**Background**

Track gangs grind out short-wave corrugation and high welds during night closures, often far from road access and mains power. Hand grinders are slow and leave an uneven head. We need a light, self-propelled rail head grinding cart for 1,067 mm gauge that one operator walks beside.

**Goals**

- Grind one rail at a time, cutting crests and passing over troughs.
- Work across the crown, from 12° on one side to 12° on the other. One person sets the angle with no more than 50 N.
- Work from 0.5 to 2 km/h and transfer at 3.5 km/h or more, on gradients up to 3%.
- Stay located on the worked rail on 105 mm of cant.
- Survive an upward knock of 200 N at the grinding point.
- Let one person change the abrasive beside the track, with a hand force under 100 N.

**Constraints**

- Rail: 50N, head 65 mm wide. Gauge varies from 10 mm under to 30 mm over.
- The cart must not connect the two rails electrically.
- Mass: at most 140 kg ready to run, lifted on and off by four people. Length: at most 2.7 m.
- At crossings, everything over the worked rail except the wheels must clear the crown by 10 mm.
- It carries its own 230 V supply for a four-hour closure, refuelling allowed. The draw is about 1,300 W.
- Letting go of the control must stop travel and abrasive without relying on software.
- Rain, ballast dust and grinding sparks are normal.
- Volume: 20 a year. This is a middle-priced product: cost matters, but less than a dependable shift.
- The maker is a small sheet-metal and machine shop. It can't pay for dies or moulds at this volume, and one fitter builds each cart.

**Design reasoning**

**What 140 kg allows**

I start with mass. I estimate a cart with one grinding head at 112 kg. The head alone is about 27 kg, so a second one brings the cart to 139 kg before it has any mountings. I therefore build one head, over the near rail, and turn the cart round for the other.

For power I compare a battery with a petrol generator. Four hours at 1,300 W is 5.2 kWh, or about 35 kg of cells at 150 Wh/kg, and then they are empty. A 2 kVA generator weighs 28 kg and can be refuelled. It sits on rubber buffers on the front half of the deck.

The frame is two 50 x 50 x 3 side beams in 6061-T6 with five cross members. As a crude case I put all 140 kg at mid-span: 687 N per beam over the 2,060 mm between the axles gives 354 N m, or about 46 MPa with the screw holes taken out. That is low for this alloy, which yields at about 240 MPa.

Steel wheels would need insulated hubs. They would also add over 30 kg, since even a near wheel has 1.3 million mm³, which is 1.5 kg in nylon and 10 kg in steel. Turned cast nylon does both jobs. The far wheels are wider, so they accept a gauge from 16 mm under to 45 mm over, as long as the cart stays located on the near rail. At nominal gauge the rail's middle lies 103 mm outside each wheel's outer bearing: 343 N x 0.103 m = 35 N m, or 45 MPa in the 20 mm C45 axle.

**Cutting crests, not troughs**

A cup stone is the usual choice, but it wears by many millimetres, and the depth setting drifts with it. An abrasive belt is 1 mm thick, so wear can hardly move the cut. I run a 50 x 2,750 mm belt round two 110 mm drums and under a 100 mm rubber contact wheel at mid-length. A shorter loop would save length, but it carries less grit and needs changing more often.

Pressing the belt down with a constant force would grind troughs as well as crests. Instead, the slide rests on the nut of a self-locking Tr16x4 screw, and the nut sets the depth. The slide weighs about 148 N, so only a harder knock lifts it. It travels 5 mm down and 35 mm up on two 20 mm rods.

The depth needs a datum. Wheels alone would measure it through a beam that sags, so I hang an 80 mm runner outside each end of the head, from the same plates that carry the head. An eccentric bush sets each runner level with the wheel 140 mm beyond it, and whichever of the two stands on a crest carries. Drums, head and runners together need a wheelbase of 2,060 mm. Over the lifting horns the cart is 2,400 mm long.

**Turning about a point inside the rail**

If the head turned about the crown, the cut would wander towards the belt's edge on the rounded shoulder. I put the axis 50 mm below the crown, so that 15° carries the belt's middle 50 x sin 15° = 13 mm across with the cut. No shaft can lie there, so each end of the head rolls on two cam followers in arc slots in a fixed 15 mm plate.

Unbalanced, the head pulls with up to about 28 N m at full tilt. At the top of the handle, 450 mm from the axis, that is 62 N, already over the limit. Two tension springs of 2.65 N/mm balance it to about 1 N m. Disc springs under the clamp levers keep about 12 N m of drag, so the head stays where it is put. That makes 13 N m / 0.45 m = 29 N.

**Staying on the rail**

The treads are cylinders and don't steer. On the hinged shoe that carries each runner, one fixed and one sprung bearing grip the sides of the rail head. The 25.9 N/mm spring is pressed 23.5 mm, which gives 609 N, and lever arms of 55 and 70 mm leave about 478 N at the roller. To slip one axle sideways on 105 mm of cant, with an assumed friction of 0.35, takes 687 x (0.35 + 0.093) = 304 N.

For crossings, each shoe swings up 25° and a plunger locks it.

**Two drives**

At 140 kg, a 3% gradient takes 41 N, rolling about 27 N and the cut 30 N: 98 N, or 6.9 N m at a 70 mm wheel radius. The 24 V, 200 W gear motor gives 10 N m at 150 rpm, which is 4.0 km/h. On greasy rail with a friction of 0.1, one driven axle grips with only 69 N. A second chain therefore drives the other axle, for up to 137 N. The spring brake holds 1 N m x 20 / 0.07 m = 286 N.

A 750 W motor turns the belt spindle at 3,750 rpm through 40:32 pulleys, for about 22 m/s. The spindle's 1.85 N m gives 33 N of belt pull, and its 2.75 N m peak gives 50 N. A sprung idler keeps 100 N in each run. Direction matters here. With a friction of 0.15 over half a turn, the drum passes 60 N if it pulls the belt through the cut, but only 38 N if it pushes. It pulls.

**How the shop makes it**

At 20 a year nothing pays for a mould. Plates are laser-cut, then bored or tapped; blocks are sawn from bar; covers and cabinets are folded from 5052 sheet. The chain cases have awkward hollow shapes, so they are printed in PA12. Only the spindle is ground here, on both bearing seats in one holding. Bearings, motors, chains, guide rods, lead screw and switchgear are bought.

**Letting go**

The operator holds a pendant with a three-position enabling switch. Two safety relays put their contacts directly in the travel brake's feed, the travel driver's torque-off inputs and the inverter's run input. One second after letting go, when the inverter has had time to brake the belt, a delayed contact of the enabling switch's relay also opens the inverter's hard-wired torque-off input. The processor only adds a lift of the belt. Cables to the head are tied to the near beam and hang in free loops, so tilt and feed don't pull on them.

**Building and servicing it**

The fitter screws the frame together, then adds axles, drive and wheels. The head is built on the bench and lowered between the two fixed plates with 2 mm to spare at each end. Shims then reduce this to 0.5 mm. Deck, cabinets and generator follow. One fitter can do all this, but needs a hoist for the head and the generator.

To change the belt, the skirt lifts off keyholes and a lever slackens the idler. The spring then pushes with 242 N at 69 mm, so a handle at 186 mm needs 242 x 69 / 186 = 90 N.

**Check against the brief**

- Crests, not troughs: missed on waves of 140, 70, 47, 35 or 28 mm, otherwise to be tested. On these, wheel and runner rise and fall together, so part of the wave will be copied. In place of its runner each shoe needs a close row of small ones, as any single extra runner would stand nearly in step on one of these waves. The row takes more weight off the driven wheels, and what it still copies is to be tested.
- Angle and hand force: met, 15° each way, at about 29 N with the belt down and 32 N with it raised. On 105 mm of cant the head's 265 N, about 0.2 m from the axis, adds 265 x 0.2 x 0.093 = 4.9 N m, or 11 N: 43 N against 50 N.
- Speed: transfer met at 4.0 km/h against 3.5 km/h. Smooth running at 0.5 km/h is to be tested.
- Gradient: motor torque met, 10 against 6.9 N m, which leaves 44 N for chain losses and the guide rollers' drag. Grip on wet rail is to be tested, because the runners take some weight off the driven wheels. If the new rows carry the whole near side, the far wheels alone grip greasy rail with 69 N, short of the 98 N.
- Cant: met by calculation, still to be tested. A 425 N guide spring would leave 335 N at the roller, enough for a straight sideways shift at 304 N. The axles stand further out than the rollers, though, and each wheel, keyed to its axle, scrubs lengthwise too, 1,175 mm from the cart's middle. Slewing the cart can therefore take 240 x 1,175 / 803 + 64 = 415 N, and the sprung roller would then give way as far as its stop. With the 609 N spring, 609 x 55 / 70 = 478 N at the roller also covers a friction of 0.4, which takes 466 N; the price is rollers that drag more and are harder to open.
- Knock of 200 N: met by calculation at the contact wheel's stub, to be tested for the rest of the head. Even without help from its collar, the stub's M12 thread sees 200 x 58 = 11.6 N m, or 124 MPa in C45, which yields at about 300 MPa. The nut's preload comes on top, so its tightening torque has to be worked out.
- Abrasive change: to be tested. The spring alone asks for 90 N at the handle, and the lever's weight and friction at the pivot add a few newtons, which leaves little below 100 N. If a stiff spring takes it over, the release lever must be made longer.
- Gauge: met, with the shoes down from 16 mm under to 45 mm over. Crossings need them up, and at 30 mm over the cart can then drift 52 mm across the track. Near treads of 57 mm beside the flange would keep only 5 mm over the rail, so they are 16 mm wider on the outside, which keeps 73 - 52 = 21 mm.
- Insulation: met when dry, by 60 mm of nylon between axle and tread. Runners and guide rollers touch the near rail, so the far wheels alone part the two; their resistance when wet and dirty is to be measured.
- Mass: estimated at 112 kg, good to 90 to 140 kg; to be weighed, corner by corner, as four people lift 28 kg each only on average.
- Length: met, 2,400 mm against 2,700 mm.
- Crossings: not shown. With the head upright and the belt raised, the raised shoes are drawn 12 mm over the crown, against 10 mm, but the beam's sag comes off that. The crude case of 140 kg at mid-span lowers it by about 4 mm at the shoes, so they must swing up further than 25°. Left at full inward tilt, the head's rear edge comes down to about 10 mm, so the operator sets it upright first.
- Supply: 950 W of shaft power with losses comes to about 1,300 W, within the generator's 2 kVA. The four hours are to be tested.
- Stopping: met in the wiring for travel and abrasive. The inverter's own software has to obey its run input, and only a stop button also cuts its power, 1.5 s later. The inverter is therefore a dearer one with a hard-wired safe torque-off input, which the enabling relay's delayed contact opens 1 s after letting go. Should the software fail, the belt is driven for that second and then runs down unbraked. Stopping times, with and without braking, are to be tested.
- Rain, dust and sparks: to be tested.
- Cost: not costed; parts and shop hours must be priced before release.

Some margins of force are thin: 90 N against 100 N at the belt lever, 478 N against 415 N at the guide rollers, and 60 N against the motor's 50 N peak in belt slip. A belt 19 mm over length lets the idler's spring relax to 155 N, and the drum then passes only 47 N: enough for the rated 33 N, but not for the peak. A wet or glazed drum lowers it further. The drive drum therefore needs a rubber lagging, which isn't in the model yet.

**Waves that the runners copy**

The model that follows still has single runners. How many small ones make a row, how closely they stand and how much weight they may take off the driven wheels have still to be worked out. This holds up the cart's release for corrugation, but not for welds.

design.py (build123d, millimetres) builds the pieces and their assembly, and ends with product, the parts list, where each made piece names the folder of its shop programs. Its other words: bodies: what moves as one, the first standing still; joins: how the copies of a body hold; joints: a tree, each at 0 in the pose drawn; stops: copies that meet at the end of a range; couples: gears, screws, belts and cables; rolls: how it runs on the floor; springs: their two ends; cables: drawn only; order: each copy with the way it comes from, and how far; show: about six seconds of the product at work; along: threaded on before the wire is fixed; slings: cloth or cord fast to two bodies; bends: pressed aside as the other moves; yearly: how many are made in a year; spec: the ratings, loads, sizes and flows of such a product; drives: what moves each axis; tools: tool points with their payload; tolerances: datums, sizes and fits that matter, by piece. Part 1 of 6:

FILE: design.py
"""Self-propelled rail head grinding cart for 1,067 mm gauge."""
import math

from build123d import *


# ---- Track: 50N rail. The floor is where the wheel flanges stand; in use the treads run on the rails
GAUGE, RAIL_HEAD, RAIL_TOP = 1067, 65, 20
RAIL_Y = -(GAUGE + RAIL_HEAD) / 2  # middle of the rail that is worked

# ---- Chassis
BEAM, BEAM_WALL, BEAM_CORNER, BEAM_L, BEAM_Y, BEAM_Z = 50, 3, 2, 2000, 290, 145
BEAM_IN, BEAM_OUT, BEAM_TOP = BEAM_Y - BEAM / 2, BEAM_Y + BEAM / 2, BEAM_Z + BEAM / 2
BEAM_ROWS = (-12, 12)  # screws above and below a beam's middle
MEMBER_T, MEMBER_X = 15, (-590, -440, 10, 500, 880)  # cross members
SHEET, PANEL = 2, 1.5  # deck, hood, skirt and tray; cabinets and chain trunk
DECK_X, DECK_W, DECK_SCREW_Y = (-605, 890), 526, 155
DECK_TOP = BEAM_TOP + SHEET
CABLE_WAY_Y, CABLE_WAY_L, CABLE_WAY_H, LINER_T = 80, 130, 22, 6  # slots in the cross members
LANES = {130: 10, 95: 7, 60: 7, 25: 10}  # distance from the middle, and the cable's diameter
TIE_X, TIE_W, TIE_T = dict(motor=-415, feed=-160), 7.6, 1.6  # round the near beam

# ---- Wheels and wheel heads
AXLE_X, AXLE_Z, AXLE_D = 1030, 90, 20
TREAD_D, FLANGE_D, FLANGE_T, WHEEL_W, WHEEL_HUB, WHEEL_DISH = 140, 180, 16, 89, 55, 88  # with the shoes up at 30 over gauge, 21 of the near treads stays over the rail
WHEEL_Y = (GAUGE - 11) / 2 - FLANGE_T  # back of the flange, with 11 of play in the gauge
FAR_IN = 11  # the far wheels are so much wider on the inside, and take a gauge from 16 under to 45 over
AXLE_L, SHIM = 2 * (WHEEL_Y + WHEEL_HUB), 1
FAR_GAP = 3  # a wave spring behind each far wheel gives 1.5 to the tubes and hubs as heat and damp swell them
SUPPORT_CAP_SCREWS = [(-30, 0), (30, 0)]  # a second bearing for each wheel lies in the clamp plate, close to the sprockets; the axle slides in it
HEAD_T, BEARING_PLATE_Y, BEARING_PLATE_W, CAP_T = 20, 470, 80, 3
LOW_TUBE_D, LOW_TUBE_UP, TOP_TUBE_D, TOP_TUBE_UP, TUBE_WALL = 45, 55, 40, 107, 3  # heights over the axle
LOW_TUBE_BORE, TOP_TUBE_BORE = LOW_TUBE_D + 0.25, TOP_TUBE_D + 0.4  # the tubes are not turned, so the bores take their tolerance and coat
CLAMP_Y, CLAMP_W, CLAMP_UP, CLAMP_SCREWS = BEAM_OUT + HEAD_T / 2, 72, 138, (-110, -50)
HORN, HORN_FROM, HORN_TO, HORN_UP, HORN_SCREWS = 40, 32, 170, 65, (48, 74)
HEAD_PLATE_T, HEAD_PLATE_UP = 4, HORN_UP + HORN / 2
HORN_TOP_SCREWS, BEARING_TOP_SCREWS, BOX_FOOT_SCREWS = (61, 98), (-31, 31), (-28, 28)
CAP_SCREWS = [(x, y) for x in (-26, 26) for y in (-24, 24)]
KEY, KEY_L, KEY_SEAT, KEY_TOP = 6, 50, 6.5, 12.8  # DIN 6885 keys on 20 mm shafts; floors from the axis
WASHER_D, WASHER_T, CLAMP_WASHER_T, END_WASHER_T = 36, 4, 6, 4

# ---- Travel drive
CHAIN_PITCH, CHAIN_ROLLER, SPROCKET_TEETH, SPROCKET_T, SPROCKET_L = 9.525, 6.35, 15, 5.3, 25  # 06B-1
DRIVE_CHAIN_Y, LONG_CHAIN_Y, DRIVE_LINKS, LONG_LINKS = -250, -185, 72, 448
AXLE_KEYS = (-(WHEEL_Y + WHEEL_HUB / 2), (DRIVE_CHAIN_Y + LONG_CHAIN_Y) / 2, WHEEL_Y + WHEEL_HUB / 2)
TRAVEL_X, TRAVEL_Y, TRAVEL_Z, MOTOR_PLATE_T, MOTOR_PLATE_R = -775, -215, 183, 12, 48
TRAVEL_C = math.hypot(TRAVEL_X + AXLE_X, TRAVEL_Z - AXLE_Z)
TRAVEL_SLOPE = math.degrees(math.atan2(TRAVEL_Z - AXLE_Z, TRAVEL_X + AXLE_X))
GUARD_R, GUARD_WALL, GUARD_IN, GUARD_OUT, GUARD_FLANGE = 31, 2.5, 13, 11, 4  # inside radius; the two faces from the chain's middle
GUARD_SCREWS, GUARD_EAR, MOTOR_SLIDE = (-40, -12), 6, 6  # screws along the chain; the gear motor slides so far to tension it
GEARHEAD_WASHER_T = 3  # thick washers bridge the motor plate's slots
GUARD_BOLTS, HUB_HOLE = (-TRAVEL_C - GUARD_R - 9, GUARD_R + 12), 38
TRUNK_W, TRUNK_H, TRUNK_L, TRUNK_TOP = 25, 80, 1860, 130
CHAIN_OUT = CHAIN_PITCH / 2 / math.sin(math.pi / SPROCKET_TEETH) + 4.1  # the side plates' outer edge, from a sprocket's axis
SHIELD_T, SHIELD_SCREWS = 3, [(-112, side * 33.5) for side in (-1, 1)]  # from the axle, +x toward the cart's end
SHIELD_END, SHIELD_TOP, SHIELD_LOW, SPROCKET_CAP_SCREWS = 6, 30, -56, [(-80, -40), (-12, -40)]
SNUBBER_D, SNUBBER_LIFT = 24, 30  # the two snubbers rise to take up 22 of slack; then a pair of links, 19.05, comes out
SNUBBER_AT = (-45, -CHAIN_OUT - SNUBBER_D / 2)
SNUBBER_SLEEVE_D, SNUBBER_BORE, SNUBBER_GAP = 10, 9.9, 0.5  # the shields are clamped on a sleeve, which is pressed in and stands out at both ends
STRIP_W, STRIP_T, STRIP_L, STRIP_X, STRIP_SCREWS = 21.5, 10, 890, 450, (-350, 0, 350)  # both runs slide on plastic strips
STRIP_Z = (TRUNK_TOP - TRUNK_H + PANEL + STRIP_T / 2, AXLE_Z + 13)

# ---- Work head. x runs along the rail, v across it toward the track's middle, w up from its crown.
SECTOR_X, SECTOR_T, SECTOR_R, SECTOR_HALF = 690, 15, 232, 42
# The tilt's axis lies under the crown: on a 50N head the cut then stays within 15 of the belt's middle, 9 inside the contact wheel's edge
TILT, TILT_DEPTH = 15, 50
ARC_R, ARC_W, ARC_AT, ARC_HALF, ARC_FLANGE = 230, 22.1, 97, 4, 6  # the key's middle, in degrees from +v about the tilt's axis
FOLLOWER_D, FOLLOWER_W, FOLLOWER_STUD, FOLLOWER_L, FOLLOWER_SPACER = 22, 12, 10, 23, 6  # cam follower KR 22
FOLLOWERS = ((ARC_R, 108), (190, 60))  # radius and angle: the cradle rolls on two at each end, one on either side of its load
SLOTS = ((ARC_R, ARC_AT - ARC_HALF - TILT, FOLLOWERS[0][1] + TILT), (FOLLOWERS[1][0], FOLLOWERS[1][1] - TILT, FOLLOWERS[1][1] + TILT))  # radius, from, to
COVER_W, COVER_SCREWS = 30, ((254, 88, 114), (166, 52, 66))  # each slot's cover: radius and angles of its two screws
DRAG_T = 1.2  # three disc springs under each clamp lever, pressed flat; half a turn open they still drag with about 12 N m in all
HANDLE_D, HANDLE_BEND, HANDLE_V, HANDLE_W, HANDLE_OUT, POST, POST_H = 20, 40, 72, 185, 165, 30, 50
END_T, CRADLE_TOP, CRADLE_LOW = 12, 222, 45
# The head drops in with 2 to spare at each end. Shims are then slid in behind the keys, as thick as leaves 0.5 of play, which the sectors spring in when clamped
KEY_SHIM, END_PLAY = 1.5, 0.5
CRADLE_X = SECTOR_X - END_PLAY - ARC_FLANGE - KEY_SHIM - END_T
# A spring at each end pulls from straight over the tilt's axis to a point in line with the head's centre of weight, and so balances it at every tilt
BALANCE_FOOT, BALANCE_EYE, ANCHOR_D, ANCHOR_L, EYE_OUT, HOOK_WIRE = (0, 40), (79, 172), 6, 12, 14, 2.5
HOOK_OUT, HOOK_IN = (ANCHOR_D + HOOK_WIRE) / 2, 0.8  # the middle of a hook's wire lies so far beyond the anchor's axis, and so far short of the eye's
BALANCE_SPRING = dict(wire=HOOK_WIRE, outer=20, active_coils=28, free_length=96, fitted_length=round(math.dist(BALANCE_FOOT, BALANCE_EYE) + HOOK_OUT - HOOK_IN, 1))
BACK_V, BACK_T, BACK_SCREWS = 112, 10, (70, 130, 190)
BACK_MID = BACK_V + BACK_T / 2
HOOD_V, HOOD_LOW, HOOD_SCREWS, HOOD_END_V = -56, 137, (-660, -380, 130, 380, 660), -25
HOOD_TOP = CRADLE_TOP + SHEET
SKIRT_X, SKIRT_LOW, SKIRT_TOP, NOTCH_W, NOTCH_TOP = (-650, 545), 30, 120, 92, 80
STRAP_T, STRAP_X, STRAP_W, GUSSET_X, KEYHOLE = 3, (-335, 515), (108, 150), (-630, -560), 12
STAY_X, STAY_W, STAY_D, TILT_HANDLE_X, TILT_HANDLE_W, TILT_HANDLE_L, LEVEL_AT = (-398, -535), 204, 12, -622, 200, 202, (-465, 20)
ARC_TONGUE, ARC_TONGUE_W, ARC_FLANGE_W = SECTOR_T - 1, 21, 32

# ---- Feed
FEED_DOWN, FEED_UP, FEED_X, FEED_LEAD = 5, 35, -120, 4
ROD_D, ROD_X, ROD_V, BLOCK_L, BLOCK_W, BLOCK_SCREW = 20, 330, 88, 60, 40, 22
BRACKET_H, BUSH_D, BUSH_L, FELT_T, WIPER_T, WIPER_SCREWS = 20, 32, 80, 3, 3, [(-22, 10), (22, 10)]
SLIDE_BLOCK_L = BUSH_L + 2 * FELT_T
SLIDE_L = SLIDE_BLOCK_L + 2 * WIPER_T
DOWEL_D, DOWEL_L, BRACKET_DOWEL, SLIDE_DOWEL_ROW = 4, 20, 10, 52
DOWEL_SEAT = DOWEL_D - 0.02  # the dowels are tight in the plates, and the blocks slip on
SLIDE_W = CRADLE_LOW + BRACKET_H + FEED_DOWN
BRACKET_W = (CRADLE_LOW, SLIDE_W + SLIDE_L + FEED_UP)
SLIDE_ROWS, SWITCH_AHEAD = (12, 66), 5
SWITCH_W = (SLIDE_W + FEED_UP - SWITCH_AHEAD, SLIDE_W + SLIDE_L - FEED_DOWN + SWITCH_AHEAD)  # each loses the slide block with its edge 3 past the switch's axis, 2 before a stop
NUT_BLOCK_L, NUT_BLOCK_H, NUT_BLOCK_W, NUT_BLOCK_SCREW, NUT_PIN, NUT_FLANGE, NUT_BOSS, NUT_PIN_L = 80, 25, 114, 32, 20, 8, 6, 50
THRUST_W, THRUST_CAP_T, THRUST_CAP_SCREW, FEED_PLATE_T, FEED_PLATE_SCREWS = 191, 4, 21, 4, (-45, 38)
THRUST_H, FEED_SCREW_L = CRADLE_TOP - THRUST_W, THRUST_W - NUT_BLOCK_W + NUT_FLANGE + NUT_BOSS + FEED_DOWN
NUT_STOP_T, NUT_STOP_THREAD = 1.6, 13  # a washer on the screw's lower end stops the nut, also when the rail holds the slide up
BELLOWS_L, BELLOWS_FOLDS, SCREW_CAP_D, SCREW_CAP_L = THRUST_W - THRUST_CAP_T - NUT_BLOCK_W - NUT_BLOCK_H, 5, 20, 54
WORM_SCREWS = [(x, y) for x in (-35, 13) for y in (-15, 15)]
# The nut sets the depth of cut from the runners: the slide rests on it with its whole 148 N, so that crests are cut and troughs are passed over.
# Only a weld that presses harder lifts the slide off it. The depth is fed for a mean of 50 N, which at a drag of 0.6 takes 30 N of the belt's 33 N of rated pull.

# ---- Belt unit
DRUM_X, DRUM_W, DRUM_D, DRUM_L, DRUM_DISH = 601, 71, 110, 60, 90
BELT_W, BELT_T, CONTACT_D = 50, 1, 100
CONTACT_W = CONTACT_D / 2 + BELT_T
# The drive drum draws the lower run toward itself, so that it pulls the belt through the cut and the sprung idler lies on the slack side
SPINE_V, SPINE_T = 58, 10
SPINE_BACK = SPINE_V + SPINE_T
RIB, RIB_WALL, RIB_X, RIB_W, RIB_SCREWS, TRACKING_X = 25, 3, (-410, 578), 107.5, (-395, -330, -120, 102, 310, 350), 520
MOTOR_PLAY, NUT_PLATE_T = 3, 6  # the motor shifts so far to tension the toothed belt
TOOTH, SMALL_TEETH, LARGE_TEETH, BELT_TEETH, PULLEY_C, PULLEY_SLOPE = 5, 32, 40, 92, 139.85, 18.5  # HTD 5M
PULLEY_L, PULLEY_HUB = 28, 8
BELT_MOTOR_X = -DRUM_X + PULLEY_C * math.cos(math.radians(PULLEY_SLOPE))
BELT_MOTOR_W = DRUM_W + PULLEY_C * math.sin(math.radians(PULLEY_SLOPE))
HOUSING_D, HOUSING_L, HOUSING_FLANGE, HOUSING_PCD, HOUSING_CAP_T, MOTOR_PILOT, MOTOR_PCD = 56, 52, 80, 68, 2, 70, 90
SEAT_OVER = 0.01  # the spindle's inner rings turn under a standing load, so they are pressed on ground seats
STUB_D, STUB_COLLAR, STUB_COLLAR_D, STUB_SPAN, STUB_THREAD = 17, 34, 30, 48, 28
# The idler hangs on a sprung arm, which keeps 100 N in each run and follows 19 of belt length either way
ARM_L, ARM_SWING, ARM_T, ARM_FRONT, ARM_REAR, ARM_END, ARM_TOP = 69, 8, 35, 40, 20, 19, 22
ARM_PIVOT, ARM_PIVOT_L, ARM_BORE, ARM_SHIM = 16, 40, 18, 1.4
# Belt change, with the feed 5 up: the handle behind the back plate is lifted with 90 N until the latch drops into the spine and holds 17 of slack.
# The skirt lifts off its keyholes, and the belt comes out under the hood
RELEASE_T, RELEASE_SWING, RELEASE_SCREWS, RELEASE_AT, LATCH_AT, LATCH_RING = 15, 7, (-15, 15), (-186, -16), (-141, -16), 4  # from the arm's pivot
LATCH = dict(d=12, pin=6, travel=6, thread=20, across=14, collar=7, knob=25)
ARM_V, ARM_W = SPINE_BACK + ARM_SHIM + 1, DRUM_W + ARM_L
TENSION_SPRING = dict(wire=3, outer=28, active_coils=11, free_length=117, fitted_length=75)
POCKET_D, POCKET_DEPTH, TENSION_BLOCK_L, TENSION_BLOCK_H, TENSION_BLOCK_SCREWS = 29, 4, 25, 36, (-11, 11)
TENSION_X = DRUM_X - ARM_FRONT + POCKET_DEPTH - TENSION_SPRING["fitted_length"]  # the spring's fixed end

# ---- Shoes. u runs outward along the rail from a sector's outer face.
CHEEK_T, CHEEK_V, LUG_SCREWS = 10, 49, (40, 70)
SOLE_T, SOLE_W, SOLE_L, SOLE_SCREWS = 10, 17, 133, (20, 124)
SOLE_TOP = SOLE_W + SOLE_T
# Each shoe hinges on two lugs, and a plunger locks it down or up. Up, for crossings, turnouts and carrying, all of it stands 12 or more over the crown
HINGE_AT, LOCK_AT, SHOE_LIFT, HINGE_BORE, HINGE_L, CHEEK_BACK = (16, 92), (72, 90), 25, 10, 12, 3
LUG_T, LUG_L, LUG_LOW, LUG_GAP = 10, 40, 33, 1.5  # a bush's flange takes 1 of the gap
LUG_V = CHEEK_V - CHEEK_T / 2 - LUG_GAP - LUG_T / 2
SHOE_LOCK = dict(d=16, pin=8, travel=8, thread=26, across=19, collar=8, knob=31)
RUNNER_U, RUNNER_D, RUNNER_L, RUNNER_GAP, RIM_D, RIM_T, RIM_BORE, RUNNER_CAP_D, RUNNER_PCD = 185, 80, 102, 4, 92, 12, 62, 68, 51
# The runners roll on the rail. An eccentric bush sets each level with the wheel next to it, and whichever of the two is on a crest carries
RUNNER_W, ECCENTRIC, ECCENTRIC_D, ECCENTRIC_FLANGE = RUNNER_D / 2, 1.5, 20, 3
LEVER_T, LEVER_GAP, LEVER_SWING, CONE_H = 8, 1.5, 18, 5.5  # the rollers stand 55 to 77 apart
LEVER_W = SOLE_W - LEVER_GAP - LEVER_T
PIVOT_AT, ROLLER_AT, LEVER_POST_AT, FIXED_ROLLER_U, OPENER_U = (22, 0), (98, -38), (76, 30), 98, 80
PIVOT_BLOCK, PIVOT_SCREW, PIVOT_COLLAR, PIVOT_FLOAT = 30, 19, 10, 0.5  # the sole's thickness has no part in the pivot's end float
PIVOT_L = PIVOT_COLLAR + PIVOT_FLOAT + PIVOT_BLOCK + 2  # with the flanges of two bushes
LEVER_POST, LEVER_POST_H, SPRING_W, ROLLER_W, OPENER_L = 16, 37, 45, -14, 40
SEAT_T, SEAT_POCKET, SEAT_GAP, SPRING_PIN_IN = 3, 4, 3, 9  # each seat rocks on the tip of a screw
GUIDE_SPRING = dict(wire=4.25, outer=32, active_coils=6, free_length=72, fitted_length=56)  # 609 N with the rollers on the rail

# ---- Generator and cabinets
GEN_X, GEN_L, GEN_W, GEN_LOW, GEN_H, BUFFER_Y, BUFFER_H = -212, 585, 370, 266, 462, 205, 30
BUFFER_X = MEMBER_X[1:3]
CABINET_X, CABINET_Y, CABINET_W, CABINET_H, CABINET_D = 570, 60, 400, 290, 128
BOX_X, BOX_L, BOX_W, BOX_H, TRAY_H, TRAY_Z = 1068, 205, 720, 157, 22, AXLE_Z + CLAMP_UP
CONSOLE_AT, CONSOLE_L, CONSOLE_W, CONSOLE_H = (800, -70), 130, 340, 90
REFLECTOR_L, REFLECTOR_H, REFLECTOR_T, REFLECTOR_UP = 60, 24, 4, 22  # low on the white box's near wall
BOARD_L, BOARD_W, BOARD_T, BOARD_HOLES = 140, 100, 1.6, [(x, y) for x in (-65, 0, 65) for y in (-45, 45)]
BOARD_AT, SUPPLY_AT, DRIVER_AT, GRILLE_AT, LAMP_AT = (25, 0), (25, -200), (25, 190), (-310, 80), (62, -60)
SUPPLY_SIZE, DRIVER_SIZE, RESISTOR_AT, RESISTOR_HOLES = (124, 225, 41), (97, 150, 34), (-62, 215), [(0, -74), (0, 74)]
COIL_AT, PENDANT_AT, PENDANT_L, PENDANT_W, PENDANT_H = (285, -95), (308, -100), 140, 70, 45  # the pendant lies inside the coil of its lead
GLAND_X, GLAND_Y, HUB_AT = -78, dict(mains=-130, feed=-95, hub=-60, travel=-25, console=60, control=95), (-568, -213)
PLUGS = dict(feed=(-46, 36), hub=(-28, 36), console=(3, 36), control=(45, 36), supply=(-50, -36), lamp=(14, -36), driver=(47, -36))  # on the board
GROMMETS = dict(mains=(555, -215), motor=(470, -215), console=(800, 20), control=(650, 95))
FOAM_T, FOAM_GAP, RING_T, RING_GAP = 3, 2, 1.5, 1.2  # foam tape and sealing rings, free and squeezed
DECK_EARTH = (135, 110)

# ---- Standard sizes
PITCH = {3: 0.5, 4: 0.7, 5: 0.8, 6: 1, 8: 1.25, 10: 1.5, 12: 1.75, 16: 2}
TAP_DRILL = {3: 2.5, 4: 3.3, 5: 4.2, 6: 5, 8: 6.8, 10: 8.5, 12: 10.2}
CLEAR = {3: 3.4, 4: 4.5, 5: 5.5, 6: 6.6, 8: 9, 12: 12.5}
CLINCH_HOLE = {3: 4.2, 4: 5.4, 5: 6.4}
BEARINGS = {6204: (20, 47, 14), 6203: (17, 40, 12), 6201: (12, 32, 10), 6001: (12, 28, 8)}
GLAND_HOLE, BUTTON_HOLE, GROMMET_HOLE = 20.4, 22.4, 20

X, Y, Z = Vector(1, 0, 0), Vector(0, 1, 0), Vector(0, 0, 1)
LOW, HIGH = (Align.CENTER, Align.CENTER, Align.MIN), (Align.CENTER, Align.CENTER, Align.MAX)
ENDS = SIDES = (-1, 1)


# ======== Places and features

def at(point, way=Z, across=None):
    """A place whose z points along way."""
    return Plane(point, x_dir=across or (X if abs(way.X) < 0.9 else Y), z_dir=way).location


def spots(points, way=Z):
    return [at(point, way) for point in points]


def inside(frames, places):
    frames = frames if isinstance(frames, list) else [frames]
    return [frame * place for frame in frames for place in places]


def raised(places, height):
    return [place * Pos(0, 0, height) for place in places]


def behind(places, depth):
    """The same places, seen from the far side of a wall."""
    return [place * Pos(0, 0, -depth) * Rot(180, 0, 0) for place in places]


def polar(radius, angle):
    return radius * math.cos(math.radians(angle)), radius * math.sin(math.radians(angle))


def on_arc(radius, angle):
    """The point (v, w) at that radius and angle about the tilt's axis."""
    v, w = polar(radius, angle)
    return v, w - TILT_DEPTH


def swung(point, pivot, angle):
    """Where a point lies when it has turned so far about the pivot."""
    return tuple(Vector(pivot) + (Vector(point) - Vector(pivot)).rotate(Axis.Z, angle))[:2]


def circle_of(diameter, count, z=0, start=45, way=Z):
    return spots([(*polar(diameter / 2, start + k * 360 / count), z) for k in range(count)], way)


def turned_to(angle):
    """The direction at that angle above +x, square to the axles."""
    x, z = polar(1, angle)
    return Vector(x, 0, z)


def drill(places, d, depth):
    with Locations(*places):
        Cylinder(d / 2, depth, align=HIGH, mode=Mode.SUBTRACT)


def pierce(points, d):
    """Round holes in the open sketch."""
    with Locations(*points):
        Circle(d / 2, mode=Mode.SUBTRACT)


def blind_hole(places, d, depth):
    drill(places, d, depth)
    with Locations(*raised(places, -depth)):
        Cone(0, d / 2, 0.3 * d, align=HIGH, mode=Mode.SUBTRACT)


def tap(places, d, depth):
    """Blind threads, with the tap drill three pitches deeper."""
    drill(places, d, depth)
    blind_hole(places, TAP_DRILL[d], depth + 3 * PITCH[d])


def lead_in(places, d, size=0.5):
    with Locations(*places):
        Cone(d / 2, d / 2 + size, size, align=HIGH, mode=Mode.SUBTRACT)


def outline(points, radius=0, mode=Mode.ADD):
    """A polygon with rounded corners in the open sketch."""
    face = Face(Wire.make_polygon(points))
    face = face if face.normal_at().Z > 0 else -face
    add(face.fillet_2d(radius, face.vertices()) if radius else face, mode=mode)


def window(x0, x1, y0, y1, radius):
    with Locations(((x0 + x1) / 2, (y0 + y1) / 2)):
        RectangleRounded(x1 - x0, y1 - y0, radius, mode=Mode.SUBTRACT)


def block(x0, x1, y0, y1, z0, z1, mode=Mode.ADD):
    with Locations(((x0 + x1) / 2, (y0 + y1) / 2, (z0 + z1) / 2)):
        Box(abs(x1 - x0), abs(y1 - y0), abs(z1 - z0), mode=mode)


def turn(section, mode=Mode.ADD):
    """Revolves a half section, given as (diameter, z), about z."""
    revolve(Face(Wire.make_polygon([(d / 2, 0, z) for d, z in section])), Axis.Z, mode=mode)


def sleeve(outer, bore, z0, z1, edge=0):
    """A plain ring about z, with its outer edges broken."""
    rim = [(outer - 2 * edge, z0), (outer, z0 + edge), (outer, z1 - edge), (outer - 2 * edge, z1)] if edge else [(outer, z0), (outer, z1)]
    turn([(bore, z0), *rim, (bore, z1)])


def key_shape(z, length, floor=KEY_SEAT):
    """A round-ended key, or its seat, on the +x side of a shaft."""
    with BuildSketch(Plane((floor, 0, z), x_dir=Z, z_dir=X)) as key:
        SlotOverall(length, KEY)
    return key.sketch


def hub_keyway(z0, z1):
    block(0, KEY_TOP, -KEY / 2, KEY / 2, z0, z1, Mode.SUBTRACT)


def pan(length, width, height, t, walls=(X, -X, Y, -Y)):
    """Folded sheet: a floor on z = 0 with upright walls, bent at a radius of one thickness; the corners close to 0.3."""
    reach = {"x": length / 2 - 2 * t * (X in walls), "y": width / 2 - 2 * t * (Y in walls)}
    block(-reach["x"], reach["x"], -reach["y"], reach["y"], 0, t)
    for way in walls:
        out, along = (reach["x"], reach["y"]) if way.X else (reach["y"], reach["x"])
        side = Plane(way * out + Z * 2 * t, x_dir=way, z_dir=way.cross(Z))
        ring = Face(Wire.make_circle(2 * t), [Wire.make_circle(t)]) & Face(Wire.make_polygon([(0, 0), (0, -3 * t), (3 * t, -3 * t), (3 * t, 0)]))
        extrude(side * ring.face(), amount=along, both=True)
        ear = (2 * t if way.X else t - 0.3) if len(walls) == 4 else 0
        with Locations(side):
            block(t, 2 * t, 0, height - 2 * t, -along, along)
            block(t, 2 * t, t, height - 2 * t, -along - ear, along + ear)


# ======== Hole patterns that two pieces share, in the coordinates of the first one named

MEMBER_END_HOLES = [at((side * BEAM_IN, row, 0), X * side) for side in SIDES for row in BEAM_ROWS]
MOTOR_PLATE_HOLES = [(TRAVEL_Y - MOTOR_PLATE_T / 2, row) for row in BEAM_ROWS]
GEARHEAD_HOLES = circle_of(70, 4, start=45 + TRAVEL_SLOPE)
SPINDLE_SEATS = [(BEARINGS[number][0] + SEAT_OVER, z, z + BEARINGS[number][2]) for number, z in ((6204, -BEARINGS[6204][2]), (6203, 3 - HOUSING_L))]  # diameter, from, to
GUARD_HOLES = inside(Rot(0, 0, TRAVEL_SLOPE), spots([(x, MOTOR_PLATE_R, 0) for x in GUARD_SCREWS], Y))
SECTOR_BEAM_V, SECTOR_BEAM_W = -BEAM_OUT - RAIL_Y, BEAM_Z - RAIL_TOP
SECTOR_FOOT_HOLES = spots([(SECTOR_BEAM_V, SECTOR_BEAM_W + row, 0) for row in BEAM_ROWS], X)
SECTOR_HOOK_HOLE = spots([(SECTOR_BEAM_V + BEAM / 2, SECTOR_BEAM_W + BEAM / 2, 0)], -Y)
HANDLE_X, HANDLE_IN = SECTOR_X + SECTOR_T + HANDLE_OUT, -BEAM_Y - POST / 2 - RAIL_Y - HANDLE_V
ARC_SCREWS = [on_arc(ARC_R, ARC_AT + side * ARC_HALF) for side in SIDES]
COVER_HOLES = [[on_arc(radius, angle) for angle in angles] for radius, *angles in COVER_SCREWS]
BALANCE_WAY = (Vector(BALANCE_EYE) - Vector(BALANCE_FOOT)).normalized()
EYE_SEAT = Vector(BALANCE_EYE) + BALANCE_WAY * EYE_OUT
PIVOT_HOLES = [(PIVOT_AT[0], PIVOT_AT[1] + side * PIVOT_SCREW) for side in SIDES]
BRACKET_HOLES = [(end * ROD_X + x, w + BRACKET_H / 2) for end in ENDS for w in BRACKET_W for x in (-BLOCK_SCREW, BLOCK_SCREW)]
HANDLE_HOLES = [(TILT_HANDLE_X + x, TILT_HANDLE_W + BRACKET_H / 2) for x in (-BLOCK_SCREW, BLOCK_SCREW)]
THRUST_HOLES = [(FEED_X + x, THRUST_W + 20) for x in (-BLOCK_SCREW, BLOCK_SCREW)]
SLIDE_HOLES = [(end * ROD_X + x, SLIDE_W + WIPER_T + row) for end in ENDS for row in SLIDE_ROWS for x in (-BLOCK_SCREW, BLOCK_SCREW)]
SLIDE_DOWELS = [(end * ROD_X + x, SLIDE_W + WIPER_T + SLIDE_DOWEL_ROW) for end in ENDS for x in (-BLOCK_SCREW, BLOCK_SCREW)]
BRACKET_DOWELS = [(-ROD_X + x, w + BRACKET_H / 2) for w in BRACKET_W for x in (-BRACKET_DOWEL, BRACKET_DOWEL)]  # the front rod leads; the slide places the rear one
FEED_SCREW_END = spots([(0, 0, -FEED_SCREW_L)], -Z)
NUT_BLOCK_HOLES = [(FEED_X + x, NUT_BLOCK_W + NUT_BLOCK_H / 2) for x in (-NUT_BLOCK_SCREW, NUT_BLOCK_SCREW)]
TENSION_HOLES = [(TENSION_X + POCKET_DEPTH - TENSION_BLOCK_L + 10, DRUM_W + w) for w in TENSION_BLOCK_SCREWS]
HOOD_HOLES = [(x, BACK_MID) for x in HOOD_SCREWS] + [(end * (CRADLE_X + END_T / 2), HOOD_END_V) for end in ENDS]
FEED_PLATE_HOLES = [(FEED_X + x, BACK_MID) for x in FEED_PLATE_SCREWS]
LEVEL_HOLES = [(LEVEL_AT[0] + x, LEVEL_AT[1]) for x in (-52, 52)]
HANGER_X = (*GUSSET_X, *STRAP_X)
DECK_HOLES = [(x, side * DECK_SCREW_Y) for x in MEMBER_X for side in SIDES if (x, side) != (MEMBER_X[3], 1)]
BUFFER_HOLES = [(x, side * BUFFER_Y) for x in BUFFER_X for side in SIDES]
HUB_HOLES = [(HUB_AT[0], HUB_AT[1] + y) for y in (-38, 38)]
CONSOLE_HOLES = [(0, y) for y in (-140, 140)]

CABINET = at((CABINET_X, CABINET_Y, DECK_TOP + CABINET_H / 2), -X, -Y)  # its back wall; +x is the near side
CABINET_FOOT_HOLES = spots([(x, -CABINET_H / 2, z) for x in (-150, 150) for z in (25, 100)], -Y)
CABINET_POST_HOLES = spots([(x, y, PANEL) for x in (-180, 180) for y in (-60, 60)])
CABINET_ROOF_HOLES = spots([(x, CABINET_H / 2, CABINET_D / 2) for x in (-140, 140)], Y)
CABINET_GLAND_HOLES = spots([(CABINET_W / 2, y, z) for y, z in ((112, 85), (112, 45), (-100, 50))], X) + spots([(CABINET_Y - GLAND_Y["control"], 112, 0)], -Z)
CABINET_STOP_HOLE = spots([(-CABINET_W / 2, 100, 60)], -X)
CABINET_VENTS, VENT_HOLE = [(115, -86), (115, 70)], 92  # a filter fan blows 16 m3/h in low and out high, so that 65 W warm the inside by 9 K
DIN_RAIL_AT, DIN_RAIL_L = (-50, -10), 240
DIN_RAIL_HOLES = spots([(DIN_RAIL_AT[0] + x, DIN_RAIL_AT[1], PANEL) for x in (-90, 90)])
SWITCHGEAR = {"Enabling relay": (-158, 22.5, 100, 110), "Safety relay": (-135, 22.5, 100, 110), "Contactor": (-97, 45, 80, 85),
              "Breaker": (-50, 36, 85, 72), "Inverter": (8, 68, 140, 115), "Earth block": (56, 24, 60, 50)}  # place, width, height, depth
CABINET_EARTH, DOOR_EARTH, DOOR_POST_L = Pos(110, 0), Pos(70, -10), CABINET_D + FOAM_GAP - PANEL
DOOR = at((0, 0, CABINET_D + FOAM_GAP + PANEL), -Z, X)  # in the cabinet
DOOR_SWITCH_HOLES = spots([(135, 15, 0), (135, -55, 0)], -Z)
ROOF = at((0, CABINET_H / 2 + PANEL, CABINET_D / 2 + 4), -Y, X)  # in the cabinet

TRAY = Pos(BOX_X, 0, TRAY_Z)
TRAY_L, TRAY_W, LID_POST_L = BOX_L - 2 * (PANEL + FOAM_GAP), BOX_W - 2 * (PANEL + FOAM_GAP), BOX_H - PANEL - SHEET
TRAY_FOOT_HOLES = spots([(AXLE_X + x - BOX_X, side * CLAMP_Y, SHEET) for x in BOX_FOOT_SCREWS for side in SIDES])
TRAY_POST_HOLES = spots([(x, y, SHEET) for x in (-70, 70) for y in (-342, 342)])
TRAY_GLAND_HOLES = spots([(GLAND_X, y, 0) for y in GLAND_Y.values()], -Z)
SUPPLY_HOLES = spots([(x, y, 0) for x in (-25, 25) for y in (-75, 75)], -Z)
DRIVER_HOLES = spots([(0, y, 0) for y in (-60, 60)], -Z)
TRAY_EARTH, LID_EARTH, TRAY_VENTS = Pos(-65, -190), Pos(-50, 230), (25, 292)
BOARD = Pos(*BOARD_AT, 8) * Rot(0, 0, 90)  # in the tray
STANDOFFS = inside(BOARD, spots([(x, y, -8) for x, y in BOARD_HOLES]))
LID = at((0, 0, BOX_H), -Z, X)  # in the tray
GRILLE = at((-BOX_L / 2, GRILLE_AT[0], GRILLE_AT[1] + 5), -X, Z)  # in the tray
GRILLE_HOLES = spots([(x, 0, 0) for x in (-58, 58)])
CONSOLE = at((*CONSOLE_AT, DECK_TOP + CONSOLE_H), -Z, X)
CONSOLE_KNOB_HOLES = spots([(-20, 60, 0), (-20, -40, 0)], -Z)
CONSOLE_STOP_HOLE = spots([(-CONSOLE_L / 2, 120, 36)], -X)
CONSOLE_GLAND_HOLE = spots([(-CONSOLE_L / 2, 120, 72)], -X)


def seen_from(frame, places):
    """Places of a parent, in the coordinates of the piece that lies at frame."""
    return inside(frame.inverse(), places)


# ======== Chassis

def beam_screw_holes(places, d):
    """A screw sits inside the beam and bears on one wall; it and its driver pass a larger hole in the other."""
    drill(places, CLEAR[d], BEAM_WALL)
    drill(behind(places, BEAM), 1.5 * d + 2, BEAM_WALL)


def side_beam(side):
    with BuildPart() as beam:
        with BuildSketch(Plane.YZ):
            RectangleRounded(BEAM, BEAM, BEAM_CORNER)
            Rectangle(BEAM - 2 * BEAM_WALL, BEAM - 2 * BEAM_WALL, mode=Mode.SUBTRACT)
        extrude(amount=BEAM_L / 2, both=True)
        beam_screw_holes(spots([(x, -side * BEAM / 2, row) for x in MEMBER_X for row in BEAM_ROWS], -Y * side), 6)
        beam_screw_holes(spots([(end * (AXLE_X + x), side * BEAM / 2, 0) for end in ENDS for x in CLAMP_SCREWS], Y * side), 8)
        if side < 0:  # the near beam carries the sectors and handles
            sectors = [end * (SECTOR_X + SECTOR_T / 2) for end in ENDS]
            beam_screw_holes(spots([(x, -BEAM / 2, row) for x in sectors for row in BEAM_ROWS], -Y), 6)
            beam_screw_holes(spots([(x, 0, BEAM / 2) for x in (*sectors, -HANDLE_X, HANDLE_X)]), 6)
    return beam.part


def make_near_beam():
    return side_beam(-1)


def make_far_beam():
    return side_beam(1)


def make_cross_member():
    notch = TRUNK_TOP - BEAM_Z
    with BuildPart() as member:
        with BuildSketch():
            Rectangle(2 * BEAM_IN, BEAM)
            with Locations(*[(side * CABLE_WAY_Y, 0) for side in SIDES]):
                SlotOverall(CABLE_WAY_L, CABLE_WAY_H, mode=Mode.SUBTRACT)
            window(LONG_CHAIN_Y - TRUNK_W / 2 - 2.5, LONG_CHAIN_Y + TRUNK_W / 2 + 2.5, -BEAM, notch, 2)
            pierce(MOTOR_PLATE_HOLES, CLEAR[6])
        extrude(amount=MEMBER_T / 2, both=True)
        tap(MEMBER_END_HOLES, 6, 15)
        tap(spots([(side * DECK_SCREW_Y, BEAM / 2, 0) for side in SIDES], Y), 6, 12)
        tap(spots([(side * BUFFER_Y, BEAM / 2, 0) for side in SIDES], Y), 8, 23)
        tap(spots([(LONG_CHAIN_Y, notch, 0)], -Y), 5, 11)
    return member.part


def make_cable_liner():
    """It is squeezed into a cross member's slot, and holds each cable off the edges."""
    with BuildPart() as liner:
        with BuildSketch():
            SlotOverall(CABLE_WAY_L + 0.6, CABLE_WAY_H + 0.6)
            for y, d in LANES.items():
                pierce([(y - CABLE_WAY_Y, 0)], d)
        extrude(amount=LINER_T / 2, both=True)
    return liner.part


def make_deck():
    feet = [(p.position.X, p.position.Y) for p in inside(CABINET, CABINET_FOOT_HOLES)]
    with BuildPart() as deck:
        with BuildSketch():
            with Locations((sum(DECK_X) / 2, 0)):
                RectangleRounded(DECK_X[1] - DECK_X[0], DECK_W, 8)
            pierce(DECK_HOLES, CLEAR[6])
            pierce(BUFFER_HOLES, CLEAR[8])
            pierce(feet, CLEAR[4])
            pierce(HUB_HOLES, CLINCH_HOLE[4])
            pierce([(CONSOLE_AT[0] + x, CONSOLE_AT[1] + y) for x, y in CONSOLE_HOLES], CLEAR[5])
            pierce([*GROMMETS.values(), HUB_AT], GROMMET_HOLE)
        extrude(amount=SHEET)
    return deck.part


# ======== Wheel heads; their origin is on the axle, +x toward the cart's end

def cross_screw_hole(width, height):
    """A screw from +x pins the tube: a clearance hole on that side and a thread on the other."""
    drill([at((width / 2, height, 0), X)], CLEAR[6], width / 2)
    drill([at((-width / 2, height, 0), -X)], 6, width / 2)


def make_clamp_plate():
    half, low, top, nose = CLAMP_W / 2, BEAM_Z - BEAM / 2 - AXLE_Z, HEAD_PLATE_UP, HORN_SCREWS[1] + 14
    _, seat, width = BEARINGS[6204]
    with BuildPart() as plate:
        with BuildSketch():
            outline([(-125, low), (-45, low), (-38, -22), (-26, -33), (26, -33), (38, -22), (45, top - HORN), (nose, top - HORN), (nose, top), (half, top),
                     (half, CLAMP_UP), (-half, CLAMP_UP), (-half, top), (-125, top - 5)], 4)
            pierce([(0, 0)], seat - 6)
            pierce([(0, LOW_TUBE_UP)], LOW_TUBE_BORE)
            pierce([(0, TOP_TUBE_UP)], TOP_TUBE_BORE)
            pierce([(x, BEAM_Z - AXLE_Z) for x in CLAMP_SCREWS], 8)
            pierce([(x, HORN_UP) for x in HORN_SCREWS], CLEAR[8])
            pierce(SUPPORT_CAP_SCREWS, 4)
        extrude(amount=HEAD_T / 2, both=True)
        drill([at((0, 0, HEAD_T / 2))], seat, width)  # 6204, H7
        lead_in([at((0, 0, HEAD_T / 2))], seat)
        for up, d in ((LOW_TUBE_UP, LOW_TUBE_BORE), (TOP_TUBE_UP, TOP_TUBE_BORE)):
            lead_in([at((0, up, side * HEAD_T / 2), Z * side) for side in SIDES], d)
        cross_screw_hole(CLAMP_W, TOP_TUBE_UP)
        tap(spots([(x, CLAMP_UP, 0) for x in BOX_FOOT_SCREWS], Y), 5, 12)
    return plate.part


def make_support_cap():
    with BuildPart() as cap:
        with BuildSketch():
            RectangleRounded(72, 54, 12)
            pierce([(0, 0)], 30)
            pierce(SUPPORT_CAP_SCREWS, CLEAR[4])
        extrude(amount=SHEET)
    return cap.part


def make_bearing_plate():
    half, face = BEARING_PLATE_W / 2, HEAD_T / 2
    _, seat, width = BEARINGS[6204]
    with BuildPart() as plate:
        with BuildSketch():
            outline([(-half, -28), (-28, -36), (28, -36), (half, -28), (half, HEAD_PLATE_UP), (-half, HEAD_PLATE_UP)], 4)
            pierce([(0, 0)], seat - 6)
            pierce([(0, LOW_TUBE_UP)], LOW_TUBE_BORE)
        extrude(amount=face, both=True)
        drill([at((0, 0, face))], seat, width)  # 6204, H7
        lead_in([at((0, 0, face))], seat)
        lead_in([at((0, LOW_TUBE_UP, -face), -Z)], LOW_TUBE_BORE)
        tap(spots([(x, y, face) for x, y in CAP_SCREWS]), 5, 11)
        tap(spots([(x, HEAD_PLATE_UP, 0) for x in BEARING_TOP_SCREWS], Y), 5, 10)
        cross_screw_hole(BEARING_PLATE_W, LOW_TUBE_UP)
    return plate.part


def make_bearing_cap():
    with BuildPart() as cap:
        with BuildSketch():
            outline([(-34, -32), (34, -32), (34, LOW_TUBE_UP + 26), (-34, LOW_TUBE_UP + 26)], 8)  # it closes the tube's end too
            pierce([(0, 0)], 30)
            pierce(CAP_SCREWS, CLEAR[5])
        extrude(amount=CAP_T)
    return cap.part


def cross_tube(d, half_length):
    with BuildPart() as tube:
        sleeve(d, d - 2 * TUBE_WALL, -half_length, half_length)
        drill(spots([(d, 0, side * (half_length - HEAD_T / 2)) for side in SIDES], X), CLEAR[6], 2 * d)
    return tube.part


def make_low_tube():
    return cross_tube(LOW_TUBE_D, BEARING_PLATE_Y)


def make_top_tube():
    return cross_tube(TOP_TUBE_D, CLAMP_Y + HEAD_T / 2)


def make_horn():
    """The grip by which a corner is lifted, drilled for lightness."""
    with BuildPart() as horn:
        block(HORN_FROM, HORN_TO, -HORN / 2, HORN / 2, -HORN / 2, HORN / 2)
        blind_hole([at((HORN_TO, 0, 0), X)], 25, 55)
        tap(spots([(x, -HORN / 2, 0) for x in HORN_SCREWS], -Y), 8, 17)
        tap([at((x, 0, side * HORN / 2), Z * side) for x in HORN_TOP_SCREWS for side in SIDES], 5, 10)
    return horn.part


def head_plate_holes():
    return [(x, CLAMP_Y + HEAD_T / 2 + HORN / 2) for x in HORN_TOP_SCREWS] + [(x, BEARING_PLATE_Y - HEAD_T / 2) for x in BEARING_TOP_SCREWS]


def make_head_plate():
    root = CLAMP_Y + HEAD_T / 2 + 0.5
    with BuildPart() as plate:
        with BuildSketch():
            outline([(HORN_TO, root), (HORN_TO, root + HORN), (85, root + 55), (44, BEARING_PLATE_Y), (-44, BEARING_PLATE_Y), (-44, root + 55), (-70, root)], 4)
            pierce(head_plate_holes(), CLEAR[5])
        extrude(amount=HEAD_PLATE_T / 2, both=True)
    return plate.part


def make_axle():
    with BuildPart() as axle:
        sleeve(AXLE_D, 0, -AXLE_L / 2, AXLE_L / 2, 0.5)
        for z in AXLE_KEYS:
            extrude(key_shape(z, KEY_L), amount=KEY, mode=Mode.SUBTRACT)
        tap([at((0, 0, side * AXLE_L / 2), Z * side) for side in SIDES], 8, 18)
    return axle.part


def rail_wheel(back, front, hub=0):
    """Cast nylon, so that the cart doesn't bridge the track circuit. The tread is a cylinder, as the shoes do the steering. z = 0 is the back of a near wheel's hub."""
    recess = [(60, hub), (60, back + 1), (62, back)] if back else []
    with BuildPart() as wheel:
        turn([(AXLE_D, hub + 0.5), (AXLE_D + 1, hub), *recess, (FLANGE_D - 6, back), (FLANGE_D, back + 3), (FLANGE_D, back + 8), (FLANGE_D - 6, back + 12), (TREAD_D + 6, back + FLANGE_T), (TREAD_D, back + FLANGE_T + 3),
              (TREAD_D, front - 3), (TREAD_D - 6, front), (WHEEL_DISH + 4, front), (WHEEL_DISH, front - 2), (WHEEL_DISH, WHEEL_HUB + 1), (WHEEL_DISH - 2, WHEEL_HUB), (AXLE_D, WHEEL_HUB)])
        hub_keyway(0, WHEEL_HUB)
    return wheel.part


def make_near_wheel():
    return rail_wheel(0, WHEEL_W)


def make_far_wheel():
    return rail_wheel(-FAR_IN, WHEEL_W, FAR_GAP - SHIM)


def make_wheel_spacer():
    with BuildPart() as spacer:
        sleeve(28, AXLE_D + 0.2, 0, WHEEL_Y - BEARING_PLATE_Y - SHIM, 0.5)
    return spacer.part


def heavy_washer(thickness):
    with BuildPart() as washer:
        with BuildSketch():
            Circle(WASHER_D / 2)
            pierce([(0, 0)], CLEAR[8])
        extrude(amount=thickness)
    return washer.part


def make_hub_washer():
    return heavy_washer(WASHER_T)


def make_clamp_washer():
    return heavy_washer(CLAMP_WASHER_T)


# ======== Travel drive; the origin is on the gearhead's axis

def gearhead_slots(z=0):
    """The gear motor slides in them to tension the chain."""
    with BuildSketch(Plane.XY.offset(z)) as slots:
        with Locations(*[p.position for p in GEARHEAD_HOLES]):
            SlotCenterToCenter(MOTOR_SLIDE, CLEAR[6], rotation=TRAVEL_SLOPE)
    return slots.sketch


def make_motor_plate():
    foot, r = MEMBER_X[0] - MEMBER_T / 2 - TRAVEL_X, MOTOR_PLATE_R
    low, high = BEAM_Z - TRAVEL_Z - 22, BEAM_Z - TRAVEL_Z + 22
    nose = [tuple(Vector(x, y).rotate(Axis.Z, TRAVEL_SLOPE))[:2] for x, y in ((30, r), (-r, r), (-r, -r + 5))]
    with BuildPart() as plate:
        with BuildSketch():
            outline([(foot, low), (foot, high), (75, high), (50, 25), *nose], 3)
            SlotCenterToCenter(MOTOR_SLIDE, 40.4, rotation=TRAVEL_SLOPE, mode=Mode.SUBTRACT)
            add(gearhead_slots(), mode=Mode.SUBTRACT)
        extrude(amount=MOTOR_PLATE_T / 2, both=True)
        tap(spots([(foot, BEAM_Z - TRAVEL_Z + row, 0) for row in BEAM_ROWS], X), 6, 17)
        tap(GUARD_HOLES, 4, 9)
    return plate.part


def chain_case(side):
    """The upper or lower half of a closed case round the drive chain. Its x runs along the chain, whose middle is z = 0."""
    first, last = -TRAVEL_C, MOTOR_SLIDE / 2
    for wall, mode in ((0, Mode.ADD), (GUARD_WALL, Mode.SUBTRACT)):
        with BuildSketch(Plane.XY.offset(wall - GUARD_IN)) as section:
            with Locations(((first + last) / 2, 0)):
                SlotCenterToCenter(last - first, 2 * (GUARD_R + GUARD_WALL - wall))
            if not wall:
                with Locations(*[(x, 0) for x in GUARD_BOLTS]):
                    Rectangle(16, 2 * GUARD_EAR)
        extrude(section.sketch, amount=GUARD_IN + GUARD_OUT - 2 * wall, mode=mode)
    with BuildSketch(Plane.XY.offset(-GUARD_IN)) as hubs:
        SlotCenterToCenter(MOTOR_SLIDE, HUB_HOLE)
        with Locations((first, 0)):
            Circle(HUB_HOLE / 2)
    extrude(hubs.sketch, amount=GUARD_WALL, mode=Mode.SUBTRACT)
    drill([at((first, 0, GUARD_OUT))], AXLE_D + 4, GUARD_WALL)
    drill(spots([(x, GUARD_EAR, 0) for x in GUARD_BOLTS], Y), CLEAR[4], 2 * GUARD_EAR)
    split(bisect_by=Plane((0, 0, 0), z_dir=Y * side))


def make_chain_guard():
    front, rear, r = GUARD_SCREWS[0] - 8, GUARD_SCREWS[1] + 8, MOTOR_PLATE_R
    tube = swung((-TRAVEL_C, LOW_TUBE_UP), (-TRAVEL_C, 0), -TRAVEL_SLOPE)
    with BuildPart() as guard:
        chain_case(1)
        block(front, rear, GUARD_R + 1, r, -GUARD_IN, 8 - GUARD_IN)
        block(front, rear, r, r + GUARD_FLANGE, DRIVE_CHAIN_Y - TRAVEL_Y, 8 - GUARD_IN)  # it lies on the motor plate's edge
        drill(spots([(x, r + GUARD_FLANGE, DRIVE_CHAIN_Y - TRAVEL_Y + MOTOR_PLATE_T / 2) for x in GUARD_SCREWS], Y), CLEAR[4], GUARD_FLANGE)
        block(tube[0] - 16, tube[0] + 16, GUARD_R, GUARD_R + GUARD_WALL + 2, -GUARD_IN, GUARD_OUT)
        drill([at((*tube, GUARD_OUT))], LOW_TUBE_D + 1, GUARD_IN + GUARD_OUT)  # a saddle, which the low tube closes
    return guard.part

def make_chain_pan():
    """It comes off downward, for the chain's joining link and for oiling."""
    with BuildPart() as lower:
        chain_case(-1)
        drill([at((-TRAVEL_C, -GUARD_R - GUARD_WALL, 0), -Y)], 4, 2 * GUARD_WALL)  # drain
    return lower.part


def make_chain_trunk():
    with BuildPart() as trunk:
        with BuildSketch(Plane.YZ):
            Rectangle(TRUNK_W, TRUNK_H)
            Rectangle(TRUNK_W - 2 * PANEL, TRUNK_H - 2 * PANEL, mode=Mode.SUBTRACT)
        extrude(amount=TRUNK_L / 2, both=True)
        screws = spots([(x, 0, TRUNK_H / 2) for x in MEMBER_X])
        drill(screws, CLEAR[5], PANEL)
        drill(behind(screws, TRUNK_H), 11, PANEL)
        drill([at((end * (AXLE_X + x), side * TRUNK_W / 2, z), Y * side) for end in ENDS for side in SIDES for x, z in SHIELD_SCREWS], CLEAR[5], PANEL)
        drill([at((end * STRIP_X + x, side * TRUNK_W / 2, z - TRUNK_TOP + TRUNK_H / 2), Y * side) for end in ENDS for side in SIDES for x in STRIP_SCREWS for z in STRIP_Z], CLEAR[4], PANEL)
    return trunk.part


def make_chain_strip():
    """Its ends are ramps, and its holes leave it room to grow."""
    half = STRIP_L / 2
    with BuildPart() as strip:
        with BuildSketch(Plane.XZ):
            outline([(-half, -STRIP_T / 2), (half, -STRIP_T / 2), (half - STRIP_T, STRIP_T / 2), (STRIP_T - half, STRIP_T / 2)])
            pierce([(x, 0) for x in STRIP_SCREWS], 5.5)
        extrude(amount=STRIP_W / 2, both=True)
    return strip.part


def make_sprocket_shield():
    """A pair covers the sides of the long chain at each end, and holds a snubber. The origin is on the axle."""
    (x, low), top, mouth = SNUBBER_AT, TRUNK_H / 2 + 2, TRUNK_L / 2 - AXLE_X
    with BuildPart() as shield:
        with BuildSketch():
            outline([(-122, -48), (-70, SHIELD_LOW), (-25, SHIELD_LOW), (SHIELD_END, -46), (SHIELD_END, SHIELD_TOP - 0.3), (mouth - 3, SHIELD_TOP - 0.3), (mouth - 3, top), (-122, top)], 3)
            with Locations((10, 0)):
                SlotCenterToCenter(20, HUB_HOLE, mode=Mode.SUBTRACT)
            with Locations((x, low + SNUBBER_LIFT / 2)):
                SlotCenterToCenter(SNUBBER_LIFT, CLEAR[5], rotation=90, mode=Mode.SUBTRACT)
            pierce(SHIELD_SCREWS + SPROCKET_CAP_SCREWS, CLEAR[5])
        extrude(amount=SHIELD_T / 2, both=True)
    return shield.part


def make_sprocket_cap():
    """It slides in between a pair of shields, with the snubber in its pocket, and closes top, bottom and end. The origin is on the axle."""
    mouth, top, end, half = TRUNK_L / 2 - AXLE_X + 1, SHIELD_TOP + 2, GUARD_R + GUARD_WALL, TRUNK_W / 2
    first, last = [SNUBBER_AT[0] + side * (SNUBBER_D / 2 + 1) for side in SIDES]
    with BuildPart() as cap:
        with BuildSketch() as side_view:
            outline([(mouth, top), (mouth, -TRUNK_H / 2 - 6), (-70, SHIELD_LOW), (-25, SHIELD_LOW), (end, -38), (end, top)])
            fillet(side_view.vertices().group_by(Axis.X)[-1], 20)
            pierce([(0, 0)], HUB_HOLE)
            pierce(SPROCKET_CAP_SCREWS, CLEAR[5])
        extrude(amount=half + SHIELD_T, both=True)
        with BuildSketch():
            outline([(2 * mouth, -GUARD_R), (GUARD_R, -GUARD_R), (GUARD_R, SHIELD_TOP), (2 * mouth, SHIELD_TOP)], 18)
            outline([(first, SHIELD_LOW + 3), (last, SHIELD_LOW + 3), (last, 0), (first, 0)], 4)
        extrude(amount=half, both=True, mode=Mode.SUBTRACT)
        for side in SIDES:
            block(mouth, SHIELD_END + 0.5, SHIELD_LOW, SHIELD_TOP, side * half, side * (half + SHIELD_T), Mode.SUBTRACT)
        drill([at((SNUBBER_AT[0], SHIELD_LOW, 0), -Y)], 4, 4)  # drain
    return cap.part


def make_snubber():
    """The lower run slides over it. When it is worn, it is turned to a fresh side."""
    with BuildPart() as snubber:
        sleeve(SNUBBER_D, SNUBBER_BORE, SNUBBER_GAP, TRUNK_W - SNUBBER_GAP)
        lead_in([at((0, 0, TRUNK_W - SNUBBER_GAP))], SNUBBER_BORE)
    return snubber.part


# ======== Sectors and shoes; sketches are (v, w) or (u, w) from the rail's crown

def arc_slot(width, radius, first, last):
    return SlotArc(Edge.make_circle(radius, start_angle=first, end_angle=last), width, mode=Mode.PRIVATE)


def tilt_slot(width, radius, first, last):
    return Pos(0, -TILT_DEPTH) * arc_slot(width, radius, first, last)


def sector_slots():
    """Both are arcs about the tilt's axis. The outer one takes the key and a roller; the ends of the inner one stop the tilt."""
    return [tilt_slot(ARC_W, *slot) for slot in SLOTS]


def key_section(width):
    return arc_slot(width, ARC_R, ARC_AT - ARC_HALF, ARC_AT + ARC_HALF)
